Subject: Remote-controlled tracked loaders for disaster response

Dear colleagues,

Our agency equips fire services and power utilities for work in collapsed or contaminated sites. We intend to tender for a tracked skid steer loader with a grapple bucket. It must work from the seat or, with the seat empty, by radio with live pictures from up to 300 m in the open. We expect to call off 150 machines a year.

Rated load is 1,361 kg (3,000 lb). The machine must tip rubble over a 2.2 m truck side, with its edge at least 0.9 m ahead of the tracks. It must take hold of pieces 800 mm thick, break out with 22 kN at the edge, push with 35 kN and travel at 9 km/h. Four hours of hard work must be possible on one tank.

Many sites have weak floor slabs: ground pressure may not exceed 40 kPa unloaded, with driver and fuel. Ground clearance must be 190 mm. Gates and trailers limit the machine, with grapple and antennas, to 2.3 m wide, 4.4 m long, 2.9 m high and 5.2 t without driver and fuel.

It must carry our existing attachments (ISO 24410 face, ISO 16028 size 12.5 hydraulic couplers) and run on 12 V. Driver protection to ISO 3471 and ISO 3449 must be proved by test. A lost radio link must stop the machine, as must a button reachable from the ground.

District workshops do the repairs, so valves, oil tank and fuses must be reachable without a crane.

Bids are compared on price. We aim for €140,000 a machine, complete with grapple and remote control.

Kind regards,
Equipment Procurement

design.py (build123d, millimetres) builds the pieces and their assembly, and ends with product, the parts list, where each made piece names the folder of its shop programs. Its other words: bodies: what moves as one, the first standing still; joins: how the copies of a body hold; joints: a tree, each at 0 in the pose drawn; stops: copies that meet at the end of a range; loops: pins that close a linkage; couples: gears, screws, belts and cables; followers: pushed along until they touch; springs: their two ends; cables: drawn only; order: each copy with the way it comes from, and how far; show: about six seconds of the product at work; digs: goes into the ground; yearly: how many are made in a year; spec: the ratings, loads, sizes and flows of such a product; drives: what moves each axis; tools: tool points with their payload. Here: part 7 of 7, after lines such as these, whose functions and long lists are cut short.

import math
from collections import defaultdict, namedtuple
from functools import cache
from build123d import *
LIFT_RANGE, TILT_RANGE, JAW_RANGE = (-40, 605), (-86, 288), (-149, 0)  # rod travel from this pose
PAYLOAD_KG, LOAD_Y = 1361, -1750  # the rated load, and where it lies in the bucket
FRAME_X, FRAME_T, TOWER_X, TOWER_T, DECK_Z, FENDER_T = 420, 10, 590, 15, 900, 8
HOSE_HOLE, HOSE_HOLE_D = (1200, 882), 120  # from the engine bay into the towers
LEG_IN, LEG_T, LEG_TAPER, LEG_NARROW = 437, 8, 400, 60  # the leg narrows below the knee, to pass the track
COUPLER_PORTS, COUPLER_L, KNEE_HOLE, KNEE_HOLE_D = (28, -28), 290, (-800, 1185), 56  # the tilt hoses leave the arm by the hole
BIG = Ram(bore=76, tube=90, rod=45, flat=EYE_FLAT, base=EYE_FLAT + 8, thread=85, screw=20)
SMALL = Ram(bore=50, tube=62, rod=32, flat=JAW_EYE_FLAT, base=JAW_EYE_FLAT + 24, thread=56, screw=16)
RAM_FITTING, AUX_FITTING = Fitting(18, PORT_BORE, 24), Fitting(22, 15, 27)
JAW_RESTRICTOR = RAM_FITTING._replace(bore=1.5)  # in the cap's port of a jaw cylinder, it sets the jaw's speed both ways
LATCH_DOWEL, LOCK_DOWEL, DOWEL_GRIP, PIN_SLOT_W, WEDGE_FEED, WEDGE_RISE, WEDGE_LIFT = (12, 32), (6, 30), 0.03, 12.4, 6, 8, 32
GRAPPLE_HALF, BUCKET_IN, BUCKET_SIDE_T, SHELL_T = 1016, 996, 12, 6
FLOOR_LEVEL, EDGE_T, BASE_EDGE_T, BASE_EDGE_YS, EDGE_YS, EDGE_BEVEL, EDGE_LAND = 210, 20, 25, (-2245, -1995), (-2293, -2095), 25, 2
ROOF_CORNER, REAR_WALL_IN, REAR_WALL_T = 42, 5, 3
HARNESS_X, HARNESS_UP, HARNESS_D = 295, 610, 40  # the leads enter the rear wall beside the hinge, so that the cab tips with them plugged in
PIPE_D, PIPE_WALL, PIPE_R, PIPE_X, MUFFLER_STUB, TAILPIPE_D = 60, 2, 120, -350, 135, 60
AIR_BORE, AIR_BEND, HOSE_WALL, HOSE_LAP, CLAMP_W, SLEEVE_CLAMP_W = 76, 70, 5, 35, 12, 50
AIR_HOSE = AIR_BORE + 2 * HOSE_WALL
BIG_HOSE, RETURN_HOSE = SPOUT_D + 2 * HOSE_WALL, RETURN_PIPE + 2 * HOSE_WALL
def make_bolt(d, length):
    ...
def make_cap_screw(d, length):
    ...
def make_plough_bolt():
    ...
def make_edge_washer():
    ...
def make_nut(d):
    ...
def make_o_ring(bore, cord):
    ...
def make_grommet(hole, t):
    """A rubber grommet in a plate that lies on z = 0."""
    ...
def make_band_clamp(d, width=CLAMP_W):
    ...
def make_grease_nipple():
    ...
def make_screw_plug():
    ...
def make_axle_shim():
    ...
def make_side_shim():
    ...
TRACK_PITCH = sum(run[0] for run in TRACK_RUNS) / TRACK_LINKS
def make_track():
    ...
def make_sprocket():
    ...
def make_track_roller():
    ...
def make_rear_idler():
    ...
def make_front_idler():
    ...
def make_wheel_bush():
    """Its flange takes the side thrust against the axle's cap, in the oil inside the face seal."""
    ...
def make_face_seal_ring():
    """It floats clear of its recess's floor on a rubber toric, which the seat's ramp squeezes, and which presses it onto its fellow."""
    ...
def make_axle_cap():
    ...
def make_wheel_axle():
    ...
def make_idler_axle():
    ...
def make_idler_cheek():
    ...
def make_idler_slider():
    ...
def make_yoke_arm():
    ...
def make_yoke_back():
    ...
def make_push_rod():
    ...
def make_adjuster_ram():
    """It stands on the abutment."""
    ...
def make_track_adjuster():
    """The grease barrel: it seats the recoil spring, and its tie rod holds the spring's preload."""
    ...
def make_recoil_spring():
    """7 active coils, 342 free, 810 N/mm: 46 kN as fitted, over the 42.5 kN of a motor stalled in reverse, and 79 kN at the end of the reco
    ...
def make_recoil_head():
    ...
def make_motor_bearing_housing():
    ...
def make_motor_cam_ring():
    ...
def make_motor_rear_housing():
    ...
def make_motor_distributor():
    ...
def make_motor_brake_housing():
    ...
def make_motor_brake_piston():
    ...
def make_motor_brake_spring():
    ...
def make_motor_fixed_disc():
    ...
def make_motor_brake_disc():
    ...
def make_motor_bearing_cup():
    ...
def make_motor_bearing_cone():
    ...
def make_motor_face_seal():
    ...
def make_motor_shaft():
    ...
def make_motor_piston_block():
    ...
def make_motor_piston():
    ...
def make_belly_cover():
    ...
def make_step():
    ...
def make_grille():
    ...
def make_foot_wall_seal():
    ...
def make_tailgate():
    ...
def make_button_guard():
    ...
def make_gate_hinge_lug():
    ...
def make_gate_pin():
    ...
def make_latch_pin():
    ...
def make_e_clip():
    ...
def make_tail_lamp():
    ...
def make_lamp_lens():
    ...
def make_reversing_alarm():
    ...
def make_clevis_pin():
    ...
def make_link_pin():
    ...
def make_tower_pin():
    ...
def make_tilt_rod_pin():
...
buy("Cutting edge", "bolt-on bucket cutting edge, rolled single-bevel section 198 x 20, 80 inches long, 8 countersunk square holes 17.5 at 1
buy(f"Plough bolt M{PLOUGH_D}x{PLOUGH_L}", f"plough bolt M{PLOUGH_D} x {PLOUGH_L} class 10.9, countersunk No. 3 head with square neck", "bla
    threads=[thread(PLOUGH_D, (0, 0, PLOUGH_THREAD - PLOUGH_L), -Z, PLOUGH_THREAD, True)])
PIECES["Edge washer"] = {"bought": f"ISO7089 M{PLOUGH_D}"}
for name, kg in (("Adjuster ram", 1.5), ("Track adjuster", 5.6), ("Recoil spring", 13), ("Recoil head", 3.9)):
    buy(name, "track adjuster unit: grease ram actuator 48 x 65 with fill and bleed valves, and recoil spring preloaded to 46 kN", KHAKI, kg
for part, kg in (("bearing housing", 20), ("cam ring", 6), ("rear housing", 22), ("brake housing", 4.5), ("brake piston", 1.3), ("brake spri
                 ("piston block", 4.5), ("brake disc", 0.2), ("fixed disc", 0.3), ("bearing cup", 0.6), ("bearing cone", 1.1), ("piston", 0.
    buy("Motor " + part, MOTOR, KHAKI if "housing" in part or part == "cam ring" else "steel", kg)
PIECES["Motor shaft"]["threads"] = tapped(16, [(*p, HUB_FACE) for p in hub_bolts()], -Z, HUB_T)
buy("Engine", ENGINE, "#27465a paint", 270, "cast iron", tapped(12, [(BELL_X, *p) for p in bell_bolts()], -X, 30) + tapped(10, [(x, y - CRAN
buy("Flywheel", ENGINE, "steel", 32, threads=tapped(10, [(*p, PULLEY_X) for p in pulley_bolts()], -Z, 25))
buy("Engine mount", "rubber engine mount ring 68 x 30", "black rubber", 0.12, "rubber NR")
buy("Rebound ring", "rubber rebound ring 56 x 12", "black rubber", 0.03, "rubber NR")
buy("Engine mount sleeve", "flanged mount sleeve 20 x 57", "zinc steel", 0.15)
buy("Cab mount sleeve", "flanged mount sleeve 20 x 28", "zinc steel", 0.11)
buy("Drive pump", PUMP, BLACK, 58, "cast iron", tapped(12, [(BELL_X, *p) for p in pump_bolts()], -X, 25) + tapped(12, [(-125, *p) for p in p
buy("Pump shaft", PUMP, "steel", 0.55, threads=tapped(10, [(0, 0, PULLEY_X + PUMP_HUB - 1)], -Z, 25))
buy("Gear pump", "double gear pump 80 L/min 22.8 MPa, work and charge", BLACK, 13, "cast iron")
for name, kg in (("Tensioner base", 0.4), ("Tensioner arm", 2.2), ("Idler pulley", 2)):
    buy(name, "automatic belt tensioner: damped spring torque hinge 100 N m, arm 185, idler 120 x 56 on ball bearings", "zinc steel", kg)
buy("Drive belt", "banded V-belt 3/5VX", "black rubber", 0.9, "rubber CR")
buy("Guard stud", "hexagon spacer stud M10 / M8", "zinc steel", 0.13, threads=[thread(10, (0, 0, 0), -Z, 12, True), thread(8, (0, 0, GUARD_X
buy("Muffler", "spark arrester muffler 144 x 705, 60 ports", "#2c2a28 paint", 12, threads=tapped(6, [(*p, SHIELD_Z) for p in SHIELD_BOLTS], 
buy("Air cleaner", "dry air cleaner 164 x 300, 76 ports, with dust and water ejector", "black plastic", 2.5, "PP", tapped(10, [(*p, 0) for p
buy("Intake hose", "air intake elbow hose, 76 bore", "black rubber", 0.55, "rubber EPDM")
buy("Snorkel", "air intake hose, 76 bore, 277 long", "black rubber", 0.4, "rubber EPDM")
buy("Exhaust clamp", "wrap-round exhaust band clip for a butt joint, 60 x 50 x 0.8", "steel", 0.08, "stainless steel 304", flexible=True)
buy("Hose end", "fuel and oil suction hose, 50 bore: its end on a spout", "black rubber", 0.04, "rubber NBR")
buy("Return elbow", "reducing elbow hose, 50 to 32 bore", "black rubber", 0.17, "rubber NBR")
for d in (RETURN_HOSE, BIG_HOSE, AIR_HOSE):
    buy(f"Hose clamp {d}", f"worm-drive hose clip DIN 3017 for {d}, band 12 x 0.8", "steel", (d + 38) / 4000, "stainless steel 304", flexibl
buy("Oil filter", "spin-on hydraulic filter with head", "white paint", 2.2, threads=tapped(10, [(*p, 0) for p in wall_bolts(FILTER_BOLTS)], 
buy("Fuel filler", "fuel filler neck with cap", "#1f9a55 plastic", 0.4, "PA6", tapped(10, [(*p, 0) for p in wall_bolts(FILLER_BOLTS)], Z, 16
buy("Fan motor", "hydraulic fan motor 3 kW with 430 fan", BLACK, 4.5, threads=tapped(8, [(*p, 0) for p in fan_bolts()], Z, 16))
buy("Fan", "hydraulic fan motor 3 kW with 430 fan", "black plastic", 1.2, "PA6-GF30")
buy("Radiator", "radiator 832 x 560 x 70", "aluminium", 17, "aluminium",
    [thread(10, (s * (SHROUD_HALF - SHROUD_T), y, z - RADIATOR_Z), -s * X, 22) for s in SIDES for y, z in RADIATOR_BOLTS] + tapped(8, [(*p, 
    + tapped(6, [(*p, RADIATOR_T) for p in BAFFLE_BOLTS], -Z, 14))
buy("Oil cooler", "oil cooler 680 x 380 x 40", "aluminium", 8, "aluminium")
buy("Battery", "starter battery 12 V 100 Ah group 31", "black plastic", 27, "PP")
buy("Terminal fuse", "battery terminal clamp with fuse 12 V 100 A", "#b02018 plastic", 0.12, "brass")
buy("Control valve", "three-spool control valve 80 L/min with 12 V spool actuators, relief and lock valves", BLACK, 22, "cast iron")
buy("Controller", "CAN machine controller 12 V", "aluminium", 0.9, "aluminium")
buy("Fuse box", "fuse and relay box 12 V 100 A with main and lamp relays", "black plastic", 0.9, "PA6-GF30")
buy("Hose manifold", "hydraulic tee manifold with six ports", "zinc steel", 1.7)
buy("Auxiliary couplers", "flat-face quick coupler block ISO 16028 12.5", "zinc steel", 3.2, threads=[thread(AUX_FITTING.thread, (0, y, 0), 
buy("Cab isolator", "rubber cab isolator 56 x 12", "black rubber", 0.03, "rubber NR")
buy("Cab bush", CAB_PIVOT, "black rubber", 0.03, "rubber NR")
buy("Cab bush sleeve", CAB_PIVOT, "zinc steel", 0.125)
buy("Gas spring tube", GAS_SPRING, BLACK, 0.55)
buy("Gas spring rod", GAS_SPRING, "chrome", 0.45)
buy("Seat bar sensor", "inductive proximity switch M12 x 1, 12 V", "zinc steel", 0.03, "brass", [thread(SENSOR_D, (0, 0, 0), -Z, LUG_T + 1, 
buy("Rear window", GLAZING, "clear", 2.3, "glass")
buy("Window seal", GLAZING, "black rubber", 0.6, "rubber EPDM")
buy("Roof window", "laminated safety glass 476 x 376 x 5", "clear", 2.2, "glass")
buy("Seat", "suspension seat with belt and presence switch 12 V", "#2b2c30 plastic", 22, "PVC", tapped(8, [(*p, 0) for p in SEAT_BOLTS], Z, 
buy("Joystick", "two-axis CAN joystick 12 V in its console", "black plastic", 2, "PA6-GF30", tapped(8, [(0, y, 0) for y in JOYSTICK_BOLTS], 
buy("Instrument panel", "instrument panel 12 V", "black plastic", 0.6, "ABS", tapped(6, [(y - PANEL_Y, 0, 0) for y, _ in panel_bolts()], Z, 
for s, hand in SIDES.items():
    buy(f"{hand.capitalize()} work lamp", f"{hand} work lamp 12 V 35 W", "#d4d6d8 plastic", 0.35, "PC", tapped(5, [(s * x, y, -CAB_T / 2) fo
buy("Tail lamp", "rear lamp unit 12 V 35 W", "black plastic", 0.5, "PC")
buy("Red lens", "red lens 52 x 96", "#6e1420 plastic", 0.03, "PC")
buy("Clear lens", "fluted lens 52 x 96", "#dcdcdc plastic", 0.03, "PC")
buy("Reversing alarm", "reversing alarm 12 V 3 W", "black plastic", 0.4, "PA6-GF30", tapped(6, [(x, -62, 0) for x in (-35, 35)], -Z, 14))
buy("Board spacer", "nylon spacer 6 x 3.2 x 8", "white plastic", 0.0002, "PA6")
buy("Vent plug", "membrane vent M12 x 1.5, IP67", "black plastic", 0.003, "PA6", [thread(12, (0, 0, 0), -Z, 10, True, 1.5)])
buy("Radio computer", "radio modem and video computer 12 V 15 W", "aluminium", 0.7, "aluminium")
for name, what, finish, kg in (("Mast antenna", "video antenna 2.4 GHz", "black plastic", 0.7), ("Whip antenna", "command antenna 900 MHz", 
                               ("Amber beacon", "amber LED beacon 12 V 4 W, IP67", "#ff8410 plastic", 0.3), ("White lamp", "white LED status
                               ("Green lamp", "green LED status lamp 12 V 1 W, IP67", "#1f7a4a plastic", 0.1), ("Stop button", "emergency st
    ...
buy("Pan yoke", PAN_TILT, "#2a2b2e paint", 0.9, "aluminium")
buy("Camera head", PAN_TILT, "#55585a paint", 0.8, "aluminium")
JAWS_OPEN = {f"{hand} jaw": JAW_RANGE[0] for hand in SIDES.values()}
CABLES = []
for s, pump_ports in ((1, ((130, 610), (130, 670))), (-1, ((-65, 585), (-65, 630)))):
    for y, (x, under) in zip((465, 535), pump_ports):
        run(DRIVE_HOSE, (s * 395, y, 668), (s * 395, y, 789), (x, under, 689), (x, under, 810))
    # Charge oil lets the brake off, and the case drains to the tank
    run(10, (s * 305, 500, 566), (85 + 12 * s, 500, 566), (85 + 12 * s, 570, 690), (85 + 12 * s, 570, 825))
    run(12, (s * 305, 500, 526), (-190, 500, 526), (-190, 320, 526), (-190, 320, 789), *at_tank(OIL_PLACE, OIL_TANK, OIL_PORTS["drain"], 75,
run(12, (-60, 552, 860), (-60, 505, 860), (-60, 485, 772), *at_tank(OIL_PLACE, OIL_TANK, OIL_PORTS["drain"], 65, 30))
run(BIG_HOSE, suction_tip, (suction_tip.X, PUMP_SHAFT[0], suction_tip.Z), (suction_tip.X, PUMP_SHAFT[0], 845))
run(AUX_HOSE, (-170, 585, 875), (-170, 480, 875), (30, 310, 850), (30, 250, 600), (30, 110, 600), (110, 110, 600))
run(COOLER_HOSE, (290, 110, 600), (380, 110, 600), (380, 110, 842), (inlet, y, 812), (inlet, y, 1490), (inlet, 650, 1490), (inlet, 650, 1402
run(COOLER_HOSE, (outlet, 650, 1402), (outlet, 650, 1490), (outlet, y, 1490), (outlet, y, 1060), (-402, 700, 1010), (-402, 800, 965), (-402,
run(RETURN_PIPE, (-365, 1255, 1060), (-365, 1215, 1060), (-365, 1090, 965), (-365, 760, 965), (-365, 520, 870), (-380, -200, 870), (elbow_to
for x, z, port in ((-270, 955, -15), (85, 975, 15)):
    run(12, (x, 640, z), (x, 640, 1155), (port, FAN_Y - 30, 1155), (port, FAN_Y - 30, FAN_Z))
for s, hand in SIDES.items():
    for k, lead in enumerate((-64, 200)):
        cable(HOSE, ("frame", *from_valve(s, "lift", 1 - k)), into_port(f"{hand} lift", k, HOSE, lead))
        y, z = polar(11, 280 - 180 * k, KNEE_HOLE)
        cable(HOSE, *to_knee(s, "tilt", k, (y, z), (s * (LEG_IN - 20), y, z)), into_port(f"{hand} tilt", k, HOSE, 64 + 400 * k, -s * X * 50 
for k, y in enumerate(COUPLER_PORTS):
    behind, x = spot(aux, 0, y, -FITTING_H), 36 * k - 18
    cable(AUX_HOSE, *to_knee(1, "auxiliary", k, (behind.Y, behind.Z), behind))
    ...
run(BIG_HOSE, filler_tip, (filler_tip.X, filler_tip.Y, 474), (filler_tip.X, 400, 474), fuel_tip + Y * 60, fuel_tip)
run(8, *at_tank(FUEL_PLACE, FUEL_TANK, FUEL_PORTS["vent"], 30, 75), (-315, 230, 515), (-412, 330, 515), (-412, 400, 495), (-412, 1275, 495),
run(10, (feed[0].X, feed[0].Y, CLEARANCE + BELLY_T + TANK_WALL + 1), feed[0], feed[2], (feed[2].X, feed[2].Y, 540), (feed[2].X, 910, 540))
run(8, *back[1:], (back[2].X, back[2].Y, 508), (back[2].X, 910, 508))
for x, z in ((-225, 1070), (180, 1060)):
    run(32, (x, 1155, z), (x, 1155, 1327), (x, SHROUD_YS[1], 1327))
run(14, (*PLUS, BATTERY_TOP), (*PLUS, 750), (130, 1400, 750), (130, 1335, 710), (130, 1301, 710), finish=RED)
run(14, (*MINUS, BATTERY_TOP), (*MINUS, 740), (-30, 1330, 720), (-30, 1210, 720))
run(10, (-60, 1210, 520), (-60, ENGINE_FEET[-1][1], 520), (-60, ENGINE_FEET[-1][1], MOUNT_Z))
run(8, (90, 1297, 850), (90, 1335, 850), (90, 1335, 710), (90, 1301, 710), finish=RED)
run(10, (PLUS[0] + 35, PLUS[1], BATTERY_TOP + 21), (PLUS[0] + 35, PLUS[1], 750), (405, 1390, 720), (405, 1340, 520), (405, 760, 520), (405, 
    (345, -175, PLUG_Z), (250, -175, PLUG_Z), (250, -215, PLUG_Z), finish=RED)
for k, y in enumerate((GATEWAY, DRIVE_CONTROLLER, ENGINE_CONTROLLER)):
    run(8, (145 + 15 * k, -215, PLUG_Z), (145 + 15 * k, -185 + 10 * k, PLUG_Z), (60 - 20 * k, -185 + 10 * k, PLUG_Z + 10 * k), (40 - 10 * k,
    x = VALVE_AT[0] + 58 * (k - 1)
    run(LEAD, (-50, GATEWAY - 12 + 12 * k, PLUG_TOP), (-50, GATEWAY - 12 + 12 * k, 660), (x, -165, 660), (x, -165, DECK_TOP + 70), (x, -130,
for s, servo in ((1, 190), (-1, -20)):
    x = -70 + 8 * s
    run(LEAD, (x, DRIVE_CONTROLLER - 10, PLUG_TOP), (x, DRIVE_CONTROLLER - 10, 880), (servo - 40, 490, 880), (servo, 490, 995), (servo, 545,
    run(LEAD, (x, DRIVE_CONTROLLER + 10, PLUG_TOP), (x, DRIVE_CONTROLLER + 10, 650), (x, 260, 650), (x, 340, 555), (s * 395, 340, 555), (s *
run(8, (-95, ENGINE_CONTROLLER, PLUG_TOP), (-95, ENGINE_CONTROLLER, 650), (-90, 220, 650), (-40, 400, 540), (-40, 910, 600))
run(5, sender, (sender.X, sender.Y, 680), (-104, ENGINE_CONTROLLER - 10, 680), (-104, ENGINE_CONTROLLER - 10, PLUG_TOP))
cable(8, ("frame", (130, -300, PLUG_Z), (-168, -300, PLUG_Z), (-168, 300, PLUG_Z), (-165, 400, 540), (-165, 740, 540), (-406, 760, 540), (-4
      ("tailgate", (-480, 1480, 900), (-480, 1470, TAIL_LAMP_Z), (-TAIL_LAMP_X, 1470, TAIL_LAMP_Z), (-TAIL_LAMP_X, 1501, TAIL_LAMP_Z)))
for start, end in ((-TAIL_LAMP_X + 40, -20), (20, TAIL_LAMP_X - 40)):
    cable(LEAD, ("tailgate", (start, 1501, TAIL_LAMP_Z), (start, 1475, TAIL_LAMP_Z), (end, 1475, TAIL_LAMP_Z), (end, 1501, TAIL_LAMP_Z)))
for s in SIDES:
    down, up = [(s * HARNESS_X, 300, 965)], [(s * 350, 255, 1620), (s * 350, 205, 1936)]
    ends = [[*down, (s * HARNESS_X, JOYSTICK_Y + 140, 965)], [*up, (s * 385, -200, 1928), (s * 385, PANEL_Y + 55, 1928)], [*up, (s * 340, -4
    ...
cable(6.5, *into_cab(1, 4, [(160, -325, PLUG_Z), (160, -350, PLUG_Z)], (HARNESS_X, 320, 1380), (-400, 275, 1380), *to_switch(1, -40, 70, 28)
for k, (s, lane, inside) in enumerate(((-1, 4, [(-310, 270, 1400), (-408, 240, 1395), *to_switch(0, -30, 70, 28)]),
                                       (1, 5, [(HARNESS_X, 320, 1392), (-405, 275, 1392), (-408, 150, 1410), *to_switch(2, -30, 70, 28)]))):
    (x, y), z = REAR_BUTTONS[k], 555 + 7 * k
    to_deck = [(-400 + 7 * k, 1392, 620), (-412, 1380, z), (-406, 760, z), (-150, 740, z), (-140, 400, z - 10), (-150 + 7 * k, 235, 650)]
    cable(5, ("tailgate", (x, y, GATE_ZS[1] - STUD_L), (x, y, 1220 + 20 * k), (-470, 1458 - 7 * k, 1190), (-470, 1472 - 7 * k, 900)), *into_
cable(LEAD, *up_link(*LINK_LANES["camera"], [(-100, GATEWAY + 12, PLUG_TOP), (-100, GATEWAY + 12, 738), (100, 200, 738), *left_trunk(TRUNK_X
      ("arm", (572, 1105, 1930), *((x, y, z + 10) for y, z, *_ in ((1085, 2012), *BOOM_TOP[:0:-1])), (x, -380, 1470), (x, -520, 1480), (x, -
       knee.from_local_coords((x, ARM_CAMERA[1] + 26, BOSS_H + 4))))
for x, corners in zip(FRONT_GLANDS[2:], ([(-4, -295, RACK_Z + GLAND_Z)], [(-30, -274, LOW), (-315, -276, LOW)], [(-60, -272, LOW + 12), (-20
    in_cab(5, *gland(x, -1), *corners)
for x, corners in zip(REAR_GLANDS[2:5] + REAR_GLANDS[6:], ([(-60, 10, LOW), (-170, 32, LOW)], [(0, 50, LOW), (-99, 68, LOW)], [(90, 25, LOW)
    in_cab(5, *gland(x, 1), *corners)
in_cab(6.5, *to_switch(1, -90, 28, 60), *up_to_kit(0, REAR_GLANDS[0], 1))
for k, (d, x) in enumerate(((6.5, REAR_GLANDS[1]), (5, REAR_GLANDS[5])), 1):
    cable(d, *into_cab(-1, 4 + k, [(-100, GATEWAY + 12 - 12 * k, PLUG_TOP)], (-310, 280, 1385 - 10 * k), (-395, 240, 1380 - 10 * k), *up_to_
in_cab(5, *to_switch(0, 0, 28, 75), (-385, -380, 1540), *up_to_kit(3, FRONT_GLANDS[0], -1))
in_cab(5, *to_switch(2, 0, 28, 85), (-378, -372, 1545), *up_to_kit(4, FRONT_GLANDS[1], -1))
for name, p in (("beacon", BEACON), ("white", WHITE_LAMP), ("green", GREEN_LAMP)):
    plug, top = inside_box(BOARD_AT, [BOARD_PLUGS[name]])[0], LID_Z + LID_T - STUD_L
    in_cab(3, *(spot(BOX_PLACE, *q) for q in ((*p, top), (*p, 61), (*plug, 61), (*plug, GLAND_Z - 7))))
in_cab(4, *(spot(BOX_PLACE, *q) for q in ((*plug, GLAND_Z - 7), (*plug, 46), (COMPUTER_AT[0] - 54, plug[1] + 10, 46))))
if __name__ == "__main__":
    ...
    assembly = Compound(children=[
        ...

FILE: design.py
        *[place * make_stop_pad() for place in PLACES["Stop pad"]],  # Stop pad
        PLACES["Oil tank"][0] * make_oil_tank(),  # Oil tank-1
        PLACES["Oil cap"][0] * make_oil_cap(),  # Oil cap-1
        PLACES["Sight glass"][0] * make_sight_glass(),  # Sight glass-1
        PLACES["Drain plug"][0] * make_drain_plug(),  # Drain plug-1
        PLACES["Fuel sender"][0] * make_fuel_sender(),  # Fuel sender-1
        *[place * make_hose_end() for place in PLACES["Hose end"]],  # Hose end
        PLACES["Return elbow"][0] * make_return_elbow(),  # Return elbow-1
        *[place * make_band_clamp(BIG_HOSE) for place in PLACES["Hose clamp 60"]],  # Hose clamp 60
        PLACES["Hose clamp 42"][0] * make_band_clamp(RETURN_HOSE),  # Hose clamp 42-1
        PLACES["Oil tank strap"][0] * make_oil_tank_strap(),  # Oil tank strap-1
        *[place * make_strap_pad() for place in PLACES["Strap pad"]],  # Strap pad
        *[place * make_bolt(8, 12) for place in PLACES["Bolt M8x12"]],  # Bolt M8x12
        PLACES["Control valve"][0] * make_control_valve(),  # Control valve-1
        *[place * make_bolt(8, 20) for place in PLACES["Bolt M8x20"]],  # Bolt M8x20
        *[place * make_controller() for place in PLACES["Controller"]],  # Controller
        PLACES["Fuse box"][0] * make_fuse_box(),  # Fuse box-1
        PLACES["Foot wall seal"][0] * make_foot_wall_seal(),  # Foot wall seal-1
        *[place * make_side_shim() for place in PLACES["Side shim"]],  # Side shim
        *[place * make_grommet(HOSE_HOLE_D, FRAME_T) for place in PLACES["Tower grommet"]],  # Tower grommet
        *[place * make_adjuster_ram() for place in PLACES["Adjuster ram"]],  # Adjuster ram
        *[place * make_track_adjuster() for place in PLACES["Track adjuster"]],  # Track adjuster
        *[place * make_recoil_spring() for place in PLACES["Recoil spring"]],  # Recoil spring
        *[place * make_recoil_head() for place in PLACES["Recoil head"]],  # Recoil head
        *[place * make_front_idler() for place in PLACES["Front idler"]],  # Front idler
        *[place * make_wheel_bush() for place in PLACES["Wheel bush"]],  # Wheel bush
        *[place * make_face_seal_ring() for place in PLACES["Face seal ring"]],  # Face seal ring
        *[place * make_idler_axle() for place in PLACES["Idler axle"]],  # Idler axle
        *[place * make_screw_plug() for place in PLACES["Screw plug"]],  # Screw plug
        *[place * make_axle_cap() for place in PLACES["Axle cap"]],  # Axle cap
        *[place * make_o_ring(49, 3) for place in PLACES["O-ring 49x3"]],  # O-ring 49x3
        *[place * make_yoke_back() for place in PLACES["Yoke back"]],  # Yoke back
        *[place * make_push_rod() for place in PLACES["Push rod"]],  # Push rod
        *[place * make_yoke_arm() for place in PLACES["Yoke arm"]],  # Yoke arm
        *[place * make_axle_shim() for place in PLACES["Axle shim"]],  # Axle shim
        *[place * make_idler_cheek() for place in PLACES["Idler cheek"]],  # Idler cheek
        *[place * make_idler_slider() for place in PLACES["Idler slider"]],  # Idler slider
        *[place * make_bolt(20, 75) for place in PLACES["Bolt M20x75"]],  # Bolt M20x75
        *[place * make_track_roller() for place in PLACES["Track roller"]],  # Track roller
        *[place * make_wheel_axle() for place in PLACES["Wheel axle"]],  # Wheel axle
        *[place * make_rear_idler() for place in PLACES["Rear idler"]],  # Rear idler
        *[place * make_bolt(20, 50) for place in PLACES["Bolt M20x50"]],  # Bolt M20x50
        *[place * make_motor_cam_ring() for place in PLACES["Motor cam ring"]],  # Motor cam ring
        *[place * make_motor_shaft() for place in PLACES["Motor shaft"]],  # Motor shaft
        *[place * make_motor_bearing_housing() for place in PLACES["Motor bearing housing"]],  # Motor bearing housing

        *[place * make_motor_rear_housing() for place in PLACES["Motor rear housing"]],  # Motor rear housing
        *[place * make_motor_brake_housing() for place in PLACES["Motor brake housing"]],  # Motor brake housing
        *[place * make_motor_brake_piston() for place in PLACES["Motor brake piston"]],  # Motor brake piston
        *[place * make_motor_brake_spring() for place in PLACES["Motor brake spring"]],  # Motor brake spring
        *[place * make_motor_distributor() for place in PLACES["Motor distributor"]],  # Motor distributor
        *[place * make_motor_face_seal() for place in PLACES["Motor face seal"]],  # Motor face seal
        *[place * make_motor_piston_block() for place in PLACES["Motor piston block"]],  # Motor piston block
        *[place * make_motor_brake_disc() for place in PLACES["Motor brake disc"]],  # Motor brake disc
        *[place * make_motor_fixed_disc() for place in PLACES["Motor fixed disc"]],  # Motor fixed disc
        *[place * make_motor_bearing_cup() for place in PLACES["Motor bearing cup"]],  # Motor bearing cup
        *[place * make_motor_bearing_cone() for place in PLACES["Motor bearing cone"]],  # Motor bearing cone
        *[place * make_motor_piston() for place in PLACES["Motor piston"]],  # Motor piston
        *[place * make_bolt(16, 45) for place in PLACES["Bolt M16x45"]],  # Bolt M16x45
        *[place * make_sprocket() for place in PLACES["Sprocket"]],  # Sprocket
        *[place * make_bolt(16, 60) for place in PLACES["Bolt M16x60"]],  # Bolt M16x60
        *[place * make_track() for place in PLACES["Track"]],  # Track
        PLACES["Engine"][0] * make_engine(),  # Engine-1
        PLACES["Flywheel"][0] * make_flywheel(),  # Flywheel-1
        PLACES["Pump plate"][0] * make_pump_plate(),  # Pump plate-1
        *[place * make_bolt(12, 35) for place in PLACES["Bolt M12x35"]],  # Bolt M12x35
        PLACES["Drive pump"][0] * make_drive_pump(),  # Drive pump-1
        PLACES["Pump shaft"][0] * make_pump_shaft(),  # Pump shaft-1
        PLACES["Gear pump"][0] * make_gear_pump(),  # Gear pump-1
        PLACES["Engine pulley"][0] * make_engine_pulley(),  # Engine pulley-1
        *[place * make_bolt(10, 45) for place in PLACES["Bolt M10x45"]],  # Bolt M10x45
        PLACES["Pump pulley"][0] * make_pump_pulley(),  # Pump pulley-1
        PLACES["Pulley washer"][0] * make_pulley_washer(),  # Pulley washer-1
        *[place * make_bolt(10, 25) for place in PLACES["Bolt M10x25"]],  # Bolt M10x25
        PLACES["Tensioner base"][0] * make_tensioner_base(),  # Tensioner base-1
        PLACES["Tensioner arm"][0] * make_tensioner_arm(),  # Tensioner arm-1
        PLACES["Idler pulley"][0] * make_idler_pulley(),  # Idler pulley-1
        *[place * make_bolt(16, 75) for place in PLACES["Bolt M16x75"]],  # Bolt M16x75
        PLACES["Drive belt"][0] * make_drive_belt(),  # Drive belt-1
        *[place * make_guard_stud() for place in PLACES["Guard stud"]],  # Guard stud
        *[place * make_engine_mount() for place in PLACES["Engine mount"]],  # Engine mount
        *[place * make_rebound_ring() for place in PLACES["Rebound ring"]],  # Rebound ring
        *[place * make_engine_mount_sleeve() for place in PLACES["Engine mount sleeve"]],  # Engine mount sleeve
        *[place * make_bolt(12, 80) for place in PLACES["Bolt M12x80"]],  # Bolt M12x80
        PLACES["Belt guard"][0] * make_belt_guard(),  # Belt guard-1
        *[place * make_bolt(8, 16) for place in PLACES["Bolt M8x16"]],  # Bolt M8x16
        PLACES["Battery shelf"][0] * make_battery_shelf(),  # Battery shelf-1
        PLACES["Battery"][0] * make_battery(),  # Battery-1
        PLACES["Battery strap"][0] * make_battery_strap(),  # Battery strap-1
        PLACES["Terminal fuse"][0] * make_terminal_fuse(),  # Terminal fuse-1
        PLACES["Air cleaner"][0] * make_air_cleaner(),  # Air cleaner-1
        *[place * make_bolt(10, 20) for place in PLACES["Bolt M10x20"]],  # Bolt M10x20
        PLACES["Oil filter"][0] * make_oil_filter(),  # Oil filter-1
        PLACES["Fuel filler"][0] * make_fuel_filler(),  # Fuel filler-1
        PLACES["Muffler"][0] * make_muffler(),  # Muffler-1
        PLACES["Heat shield"][0] * make_heat_shield(),  # Heat shield-1
        PLACES["Exhaust pipe"][0] * make_exhaust_pipe(),  # Exhaust pipe-1
        *[place * make_band_clamp(PIPE_D, SLEEVE_CLAMP_W) for place in PLACES["Exhaust clamp"]],  # Exhaust clamp
        PLACES["Intake hose"][0] * make_intake_hose(),  # Intake hose-1
        PLACES["Snorkel"][0] * make_snorkel(),  # Snorkel-1
        *[place * make_band_clamp(AIR_HOSE) for place in PLACES["Hose clamp 86"]],  # Hose clamp 86
        *[place * make_bolt(6, 12) for place in PLACES["Bolt M6x12"]],  # Bolt M6x12
        PLACES["Fan shroud"][0] * make_fan_shroud(),  # Fan shroud-1
        PLACES["Fan ring"][0] * make_fan_ring(),  # Fan ring-1
        PLACES["Fan motor"][0] * make_fan_motor(),  # Fan motor-1
        PLACES["Fan"][0] * make_fan(),  # Fan-1
        PLACES["Radiator"][0] * make_radiator(),  # Radiator-1
        PLACES["Oil cooler"][0] * make_oil_cooler(),  # Oil cooler-1
        *[place * make_bolt(10, 35) for place in PLACES["Bolt M10x35"]],  # Bolt M10x35
        PLACES["Air baffle"][0] * make_air_baffle(),  # Air baffle-1
        PLACES["Grille"][0] * make_grille(),  # Grille-1
        *[place * make_bolt(6, 10) for place in PLACES["Bolt M6x10"]],  # Bolt M6x10
        PLACES["Belly cover"][0] * make_belly_cover(),  # Belly cover-1
        *[place * make_bolt(10, 16) for place in PLACES["Bolt M10x16"]],  # Bolt M10x16
        PLACES["Step"][0] * make_step(),  # Step-1
        PLACES["Cab floor"][0] * make_cab_floor(),  # Cab floor-1
        *[place * make_front_post() for place in PLACES["Front post"]],  # Front post
        *[place * make_rear_post() for place in PLACES["Rear post"]],  # Rear post
        PLACES["Front header"][0] * make_front_header(),  # Front header-1
        PLACES["Rear header"][0] * make_rear_header(),  # Rear header-1
        *[place * make_roof_rail() for place in PLACES["Roof rail"]],  # Roof rail
        PLACES["Cab rear wall"][0] * make_cab_rear_wall(),  # Cab rear wall-1
        PLACES["Switch plate"][0] * make_switch_plate(),  # Switch plate-1
        *[place * make_cab_side() for place in PLACES["Cab side"]],  # Cab side
        *[place * make_brow_plate() for place in PLACES["Brow plate"]],  # Brow plate
        *[place * make_seat_bar_bracket() for place in PLACES["Seat bar bracket"]],  # Seat bar bracket
        *[place * make_stop_pin() for place in PLACES["Stop pin"]],  # Stop pin
        *[place * make_cab_hinge_lug() for place in PLACES["Cab hinge lug"]],  # Cab hinge lug
        *[place * make_grab_handle() for place in PLACES["Grab handle"]],  # Grab handle
        PLACES["Cab roof"][0] * make_cab_roof(),  # Cab roof-1
        *[place * make_cab_bush() for place in PLACES["Cab bush"]],  # Cab bush
        *[place * make_cab_bush_sleeve() for place in PLACES["Cab bush sleeve"]],  # Cab bush sleeve
        PLACES["Window seal"][0] * make_window_seal(),  # Window seal-1
        PLACES["Rear window"][0] * make_rear_window(),  # Rear window-1
        PLACES["Roof window"][0] * make_roof_window(),  # Roof window-1
        PLACES["Right work lamp"][0] * make_right_work_lamp(),  # Right work lamp-1
        *[place * make_cap_screw(5, 12) for place in PLACES["Cap screw M5x12"]],  # Cap screw M5x12
        *[place * make_instrument_panel() for place in PLACES["Instrument panel"]],  # Instrument panel
        *[place * make_cap_screw(6, 12) for place in PLACES["Cap screw M6x12"]],  # Cap screw M6x12
        PLACES["Left work lamp"][0] * make_left_work_lamp(),  # Left work lamp-1
        PLACES["Seat bar"][0] * make_seat_bar(),  # Seat bar-1
        *[place * make_seat_bar_arm() for place in PLACES["Seat bar arm"]],  # Seat bar arm
        *[place * make_friction_washer() for place in PLACES["Friction washer"]],  # Friction washer
        *[place * make_disc_spring_stack() for place in PLACES["Disc spring stack"]],  # Disc spring stack
        *[place * make_pivot_screw() for place in PLACES["Pivot screw"]],  # Pivot screw
        PLACES["Seat bar sensor"][0] * make_seat_bar_sensor(),  # Seat bar sensor-1
        *[place * make_stop_button() for place in PLACES["Stop button"]],  # Stop button
        PLACES["Key switch"][0] * make_key_switch(),  # Key switch-1
        PLACES["Mode switch"][0] * make_mode_switch(),  # Mode switch-1
        *[place * make_nut(8) for place in PLACES["Nut M8"]],  # Nut M8
        *[place * make_joystick() for place in PLACES["Joystick"]],  # Joystick
        PLACES["Seat"][0] * make_seat(),  # Seat-1
        *[place * make_grommet(HARNESS_D, REAR_WALL_T) for place in PLACES["Cab grommet"]],  # Cab grommet
        *[place * make_cab_isolator() for place in PLACES["Cab isolator"]],  # Cab isolator
        *[place * make_nut(16) for place in PLACES["Nut M16"]],  # Nut M16
        *[place * make_cab_mount_sleeve() for place in PLACES["Cab mount sleeve"]],  # Cab mount sleeve
        *[place * make_bolt(12, 60) for place in PLACES["Bolt M12x60"]],  # Bolt M12x60
        *[place * make_gas_spring_tube() for place in PLACES["Gas spring tube"]],  # Gas spring tube
        *[place * make_gas_spring_rod() for place in PLACES["Gas spring rod"]],  # Gas spring rod
        *[place * make_shoulder_screw() for place in PLACES["Shoulder screw"]],  # Shoulder screw
        PLACES["Arm tube"][0] * make_arm_tube(),  # Arm tube-1
        *[place * make_boom_plate() for place in PLACES["Boom plate"]],  # Boom plate
        *[place * make_boom_top() for place in PLACES["Boom top"]],  # Boom top
        *[place * make_boom_bottom() for place in PLACES["Boom bottom"]],  # Boom bottom
        *[place * make_boom_back() for place in PLACES["Boom back"]],  # Boom back
        *[place * make_arm_sleeve() for place in PLACES["Arm sleeve"]],  # Arm sleeve
        *[place * make_knee_packer() for place in PLACES["Knee packer"]],  # Knee packer
        *[place * make_leg_inner_plate() for place in PLACES["Leg inner plate"]],  # Leg inner plate
        PLACES["Right leg front"][0] * make_right_leg_front(),  # Right leg front-1
        PLACES["Right leg back"][0] * make_right_leg_back(),  # Right leg back-1
        PLACES["Right leg plate"][0] * make_right_leg_plate(),  # Right leg plate-1
        *[place * make_toe_sleeve() for place in PLACES["Toe sleeve"]],  # Toe sleeve
        *[place * make_knee_tube() for place in PLACES["Knee tube"]],  # Knee tube
        *[place * make_ear_collar() for place in PLACES["Ear collar"]],  # Ear collar
        *[place * make_knee_hood() for place in PLACES["Knee hood"]],  # Knee hood
        *[place * make_knee_ear() for place in PLACES["Knee ear"]],  # Knee ear
        *[place * make_arm_tube_cap() for place in PLACES["Arm tube cap"]],  # Arm tube cap
        PLACES["Left leg front"][0] * make_left_leg_front(),  # Left leg front-1
        PLACES["Left leg back"][0] * make_left_leg_back(),  # Left leg back-1
        PLACES["Left leg plate"][0] * make_left_leg_plate(),  # Left leg plate-1
        PLACES["Camera boss"][0] * make_camera_boss(),  # Camera boss-1
        PLACES["Hose guide"][0] * make_hose_guide(),  # Hose guide-1
        *[place * make_pivot_bush() for place in PLACES["Pivot bush"]],  # Pivot bush
        *[place * make_grease_nipple() for place in PLACES["Grease nipple"]],  # Grease nipple
        *[place * make_grommet(KNEE_HOLE_D, LEG_T) for place in PLACES["Knee grommet"]],  # Knee grommet
        *[place * make_camera() for place in PLACES["Camera"]],  # Camera
        PLACES["Auxiliary couplers"][0] * make_auxiliary_couplers(),  # Auxiliary couplers-1
        *[place * make_hose_fitting(AUX_FITTING) for place in PLACES["Auxiliary fitting"]],  # Auxiliary fitting
        *[place * make_hose_fitting(RAM_FITTING) for place in PLACES["Hose fitting"]],  # Hose fitting
        *[place * make_hose_fitting(JAW_RESTRICTOR) for place in PLACES["Restrictor fitting"]],  # Restrictor fitting
        *[place * make_bolt(8, 55) for place in PLACES["Bolt M8x55"]],  # Bolt M8x55
        PLACES["Link tube"][0] * make_link_tube(),  # Link tube-1
        *[place * make_link_inner_plate() for place in PLACES["Link inner plate"]],  # Link inner plate
        PLACES["Right link back"][0] * make_right_link_back(),  # Right link back-1
        PLACES["Right link plate"][0] * make_right_link_plate(),  # Right link plate-1
        *[place * make_tower_sleeve() for place in PLACES["Tower sleeve"]],  # Tower sleeve
        PLACES["Left link back"][0] * make_left_link_back(),  # Left link back-1
        PLACES["Left link plate"][0] * make_left_link_plate(),  # Left link plate-1
        *[place * make_control_link() for place in PLACES["Control link"]],  # Control link
        *[place * make_wide_eye() for place in PLACES["Wide eye"]],  # Wide eye
        *[place * make_prop_boss() for place in PLACES["Prop boss"]],  # Prop boss
        PLACES["Arm prop"][0] * make_arm_prop(),  # Arm prop-1
        *[place * make_bolt(12, 90) for place in PLACES["Bolt M12x90"]],  # Bolt M12x90
        *[place * make_nut(12) for place in PLACES["Nut M12"]],  # Nut M12

        *[place * make_clevis_pin() for place in PLACES["Clevis pin"]],  # Clevis pin
        *[place * make_bolt(10, 70) for place in PLACES["Bolt M10x70"]],  # Bolt M10x70
        *[place * make_lift_barrel() for place in PLACES["Lift barrel"]],  # Lift barrel
        *[place * make_large_cap() for place in PLACES["Large cap"]],  # Large cap
        *[place * make_large_head_ring() for place in PLACES["Large head ring"]],  # Large head ring
        *[place * make_port_boss() for place in PLACES["Port boss"]],  # Port boss
        *[place * make_lift_rod() for place in PLACES["Lift rod"]],  # Lift rod
        *[place * make_large_gland() for place in PLACES["Large gland"]],  # Large gland
        *[place * make_ram_ring(BIG, "rod guide") for place in PLACES["Large rod guide"]],  # Large rod guide
        *[place * make_ram_ring(BIG, "rod seal") for place in PLACES["Large rod seal"]],  # Large rod seal
        *[place * make_ram_ring(BIG, "wiper") for place in PLACES["Large wiper"]],  # Large wiper
        *[place * make_o_ring(69, 4) for place in PLACES["O-ring 69x4"]],  # O-ring 69x4
        *[place * make_large_piston() for place in PLACES["Large piston"]],  # Large piston
        *[place * make_o_ring(44, 4) for place in PLACES["O-ring 44x4"]],  # O-ring 44x4
        *[place * make_cap_screw(20, 50) for place in PLACES["Cap screw M20x50"]],  # Cap screw M20x50
        *[place * make_ram_ring(BIG, "piston guide") for place in PLACES["Large piston guide"]],  # Large piston guide
        *[place * make_ram_ring(BIG, "piston seal") for place in PLACES["Large piston seal"]],  # Large piston seal
        *[place * make_tower_pin() for place in PLACES["Tower pin"]],  # Tower pin
        *[place * make_link_pin() for place in PLACES["Link pin"]],  # Link pin
        PLACES["Coupler face"][0] * make_coupler_face(),  # Coupler face-1
        *[place * make_lever_boss() for place in PLACES["Lever boss"]],  # Lever boss
        *[place * make_coupler_inner_ear() for place in PLACES["Coupler inner ear"]],  # Coupler inner ear
        *[place * make_coupler_middle_ear() for place in PLACES["Coupler middle ear"]],  # Coupler middle ear
        *[place * make_coupler_outer_ear() for place in PLACES["Coupler outer ear"]],  # Coupler outer ear
        *[place * make_lower_wedge_guide() for place in PLACES["Lower wedge guide"]],  # Lower wedge guide
        *[place * make_tilt_stop() for place in PLACES["Tilt stop"]],  # Tilt stop
        PLACES["Coupler tube"][0] * make_coupler_tube(),  # Coupler tube-1
        PLACES["Bucket shell"][0] * make_bucket_shell(),  # Bucket shell-1
        PLACES["Bucket tube"][0] * make_bucket_tube(),  # Bucket tube-1
        PLACES["Base edge"][0] * make_base_edge(),  # Base edge-1
        *[place * make_bucket_side() for place in PLACES["Bucket side"]],  # Bucket side
        *[place * make_bucket_lip() for place in PLACES["Bucket lip"]],  # Bucket lip
        *[place * make_bucket_rib() for place in PLACES["Bucket rib"]],  # Bucket rib
        *[place * make_jaw_hinge_lug() for place in PLACES["Jaw hinge lug"]],  # Jaw hinge lug
        *[place * make_ram_lug() for place in PLACES["Ram lug"]],  # Ram lug
        PLACES["Wedge flange"][0] * make_wedge_flange(),  # Wedge flange-1
        PLACES["Hose manifold"][0] * make_hose_manifold(),  # Hose manifold-1
        *[place * make_bolt(6, 40) for place in PLACES["Bolt M6x40"]],  # Bolt M6x40
        *[place * make_skid() for place in PLACES["Skid"]],  # Skid
        PLACES["Cutting edge"][0] * make_cutting_edge(),  # Cutting edge-1
        *[place * make_plough_bolt() for place in PLACES["Plough bolt M16x65"]],  # Plough bolt M16x65
        *[place * make_edge_washer() for place in PLACES["Edge washer"]],  # Edge washer
        *[place * make_jaw_tube() for place in PLACES["Jaw tube"]],  # Jaw tube
        *[place * make_tine() for place in PLACES["Tine"]],  # Tine
        *[place * make_right_gusset() for place in PLACES["Right gusset"]],  # Right gusset
        *[place * make_tine_sleeve() for place in PLACES["Tine sleeve"]],  # Tine sleeve
        *[place * make_left_gusset() for place in PLACES["Left gusset"]],  # Left gusset
        *[place * make_rod_lug() for place in PLACES["Rod lug"]],  # Rod lug
        *[place * make_rod_shield() for place in PLACES["Rod shield"]],  # Rod shield
        *[place * make_jaw_bush() for place in PLACES["Jaw bush"]],  # Jaw bush
        *[place * make_jaw_pin() for place in PLACES["Jaw pin"]],  # Jaw pin
        *[place * make_circlip() for place in PLACES["Circlip"]],  # Circlip
        *[place * make_jaw_barrel() for place in PLACES["Jaw barrel"]],  # Jaw barrel
        *[place * make_small_cap() for place in PLACES["Small cap"]],  # Small cap
        *[place * make_small_head_ring() for place in PLACES["Small head ring"]],  # Small head ring
        *[place * make_guard_post() for place in PLACES["Guard post"]],  # Guard post
        *[place * make_jaw_eye() for place in PLACES["Jaw eye"]],  # Jaw eye
        *[place * make_jaw_rod() for place in PLACES["Jaw rod"]],  # Jaw rod
        *[place * make_small_gland() for place in PLACES["Small gland"]],  # Small gland
        *[place * make_ram_ring(SMALL, "rod guide") for place in PLACES["Small rod guide"]],  # Small rod guide
        *[place * make_ram_ring(SMALL, "rod seal") for place in PLACES["Small rod seal"]],  # Small rod seal
        *[place * make_ram_ring(SMALL, "wiper") for place in PLACES["Small wiper"]],  # Small wiper
        *[place * make_o_ring(43, 4) for place in PLACES["O-ring 43x4"]],  # O-ring 43x4
        *[place * make_small_piston() for place in PLACES["Small piston"]],  # Small piston
        *[place * make_o_ring(31, 4) for place in PLACES["O-ring 31x4"]],  # O-ring 31x4
        *[place * make_cap_screw(16, 50) for place in PLACES["Cap screw M16x50"]],  # Cap screw M16x50
        *[place * make_ram_ring(SMALL, "piston guide") for place in PLACES["Small piston guide"]],  # Small piston guide
        *[place * make_ram_ring(SMALL, "piston seal") for place in PLACES["Small piston seal"]],  # Small piston seal
        *[place * make_ram_guard() for place in PLACES["Ram guard"]],  # Ram guard
        *[place * make_guard_end() for place in PLACES["Guard end"]],  # Guard end
        *[place * make_wedge() for place in PLACES["Wedge"]],  # Wedge
        *[place * make_wedge_spring() for place in PLACES["Wedge spring"]],  # Wedge spring

        *[place * make_upper_wedge_guide() for place in PLACES["Upper wedge guide"]],  # Upper wedge guide
        *[place * make_cap_screw(8, 55) for place in PLACES["Cap screw M8x55"]],  # Cap screw M8x55
        *[place * make_latch_lever() for place in PLACES["Latch lever"]],  # Latch lever
        *[place * make_latch_link() for place in PLACES["Latch link"]],  # Latch link
        *[place * make_dowel(*LATCH_DOWEL) for place in PLACES["Latch dowel"]],  # Latch dowel
        *[place * make_dowel(*LOCK_DOWEL) for place in PLACES["Lock dowel"]],  # Lock dowel
        *[place * make_tilt_barrel() for place in PLACES["Tilt barrel"]],  # Tilt barrel
        *[place * make_tilt_eye() for place in PLACES["Tilt eye"]],  # Tilt eye
        *[place * make_tilt_rod() for place in PLACES["Tilt rod"]],  # Tilt rod
        *[place * make_knee_pin() for place in PLACES["Knee pin"]],  # Knee pin
        *[place * make_bucket_pin() for place in PLACES["Bucket pin"]],  # Bucket pin
        *[place * make_tilt_rod_pin() for place in PLACES["Tilt rod pin"]],  # Tilt rod pin
        PLACES["Tailgate"][0] * make_tailgate(),  # Tailgate-1
        *[place * make_gate_hinge_lug() for place in PLACES["Gate hinge lug"]],  # Gate hinge lug
        PLACES["Button guard"][0] * make_button_guard(),  # Button guard-1
        PLACES["Arming button"][0] * make_arming_button(),  # Arming button-1
        *[place * make_tail_lamp() for place in PLACES["Tail lamp"]],  # Tail lamp
        *[place * make_cap_screw(4, 12) for place in PLACES["Cap screw M4x12"]],  # Cap screw M4x12
        *[place * make_lamp_lens() for place in PLACES["Red lens"]],  # Red lens
        *[place * make_lamp_lens() for place in PLACES["Clear lens"]],  # Clear lens
        PLACES["Reversing alarm"][0] * make_reversing_alarm(),  # Reversing alarm-1
        *[place * make_gate_pin() for place in PLACES["Gate pin"]],  # Gate pin
        *[place * make_e_clip() for place in PLACES["E-clip"]],  # E-clip
        PLACES["Latch pin"][0] * make_latch_pin(),  # Latch pin-1
        PLACES["Kit housing"][0] * make_kit_housing(),  # Kit housing-1
        *[place * make_board_spacer() for place in PLACES["Board spacer"]],  # Board spacer
        PLACES["Interface board"][0] * make_interface_board(),  # Interface board-1
        *[place * make_cap_screw(3, 16) for place in PLACES["Cap screw M3x16"]],  # Cap screw M3x16
        PLACES["Radio computer"][0] * make_radio_computer(),  # Radio computer-1
        *[place * make_cap_screw(4, 10) for place in PLACES["Cap screw M4x10"]],  # Cap screw M4x10
        *[place * make_cable_gland() for place in PLACES["Cable gland"]],  # Cable gland
        PLACES["Lid gasket"][0] * make_lid_gasket(),  # Lid gasket-1
        *[place * make_lamp_gasket() for place in PLACES["Lamp gasket"]],  # Lamp gasket
        PLACES["Vent plug"][0] * make_vent_plug(),  # Vent plug-1
        PLACES["Kit lid"][0] * make_kit_lid(),  # Kit lid-1
        PLACES["Amber beacon"][0] * make_amber_beacon(),  # Amber beacon-1
        PLACES["White lamp"][0] * make_status_lamp(),  # White lamp-1
        PLACES["Green lamp"][0] * make_status_lamp(),  # Green lamp-1
        PLACES["Roof rack"][0] * make_roof_rack(),  # Roof rack-1
        PLACES["Mast antenna"][0] * make_mast_antenna(),  # Mast antenna-1
        *[place * make_whip_antenna() for place in PLACES["Whip antenna"]],  # Whip antenna
        PLACES["GPS antenna"][0] * make_gps_antenna(),  # GPS antenna-1
        PLACES["Pan base"][0] * make_pan_base(),  # Pan base-1
        PLACES["Pan yoke"][0] * make_pan_yoke(),  # Pan yoke-1
        PLACES["Camera head"][0] * make_camera_head(),  # Camera head-1
    ])

product = {
    "name": "Remote-controlled compact track loader with twin grapple",
    "yearly": 150,
    "pieces": PIECES,
    "bodies": dict(BODIES),
    "joins": JOINS,
    "joints": JOINTS,
    "loops": LOOPS,
    "stops": STOPS,
    "couples": COUPLES,
    "followers": FOLLOWERS,
    "springs": SPRINGS,
    "drives": DRIVES,
    "tools": [{"on": "Bucket shell-1", "at": [0, LOAD_Y, 300], "payload_kg": PAYLOAD_KG}],
    "digs": ["Cutting edge-1", "Bucket shell-1"],
    "cables": CABLES,
    "order": loader.steps,
    "show": [
        {"move": JAWS_OPEN, "seconds": 1},
        {"move": {"right track": 360, "left track": 360, "camera pan": 40}, "seconds": 1.2, "steady": True},
        {"move": {"right jaw": 0, "left jaw": 0, "right tilt": -60}, "seconds": 1},
        {"move": {"right lift": LIFT_RANGE[1], "right tilt": 130, "camera tilt": -30}, "seconds": 2.5},
        {"move": {"right tilt": TILT_RANGE[1], **JAWS_OPEN}, "seconds": 1.3},
    ],
    # The mass is with grapple and kit, without driver and fuel
    "spec": {"grams": 4550000, "size": [2032, None, None], "volts": 12,
             "flows": [{"of": "oil", "bar": 0, "in": xyz(return_tip + Y * 3), "out": xyz(suction_tip - Y * 3), "bore": 30}],
             "loads": [{"on": "Bucket shell-1", "newtons": round(9.81 * PAYLOAD_KG), "way": [0, 0, -1], "at": [0, LOAD_Y, FLOOR_LEVEL + SHELL_T]}]},
}
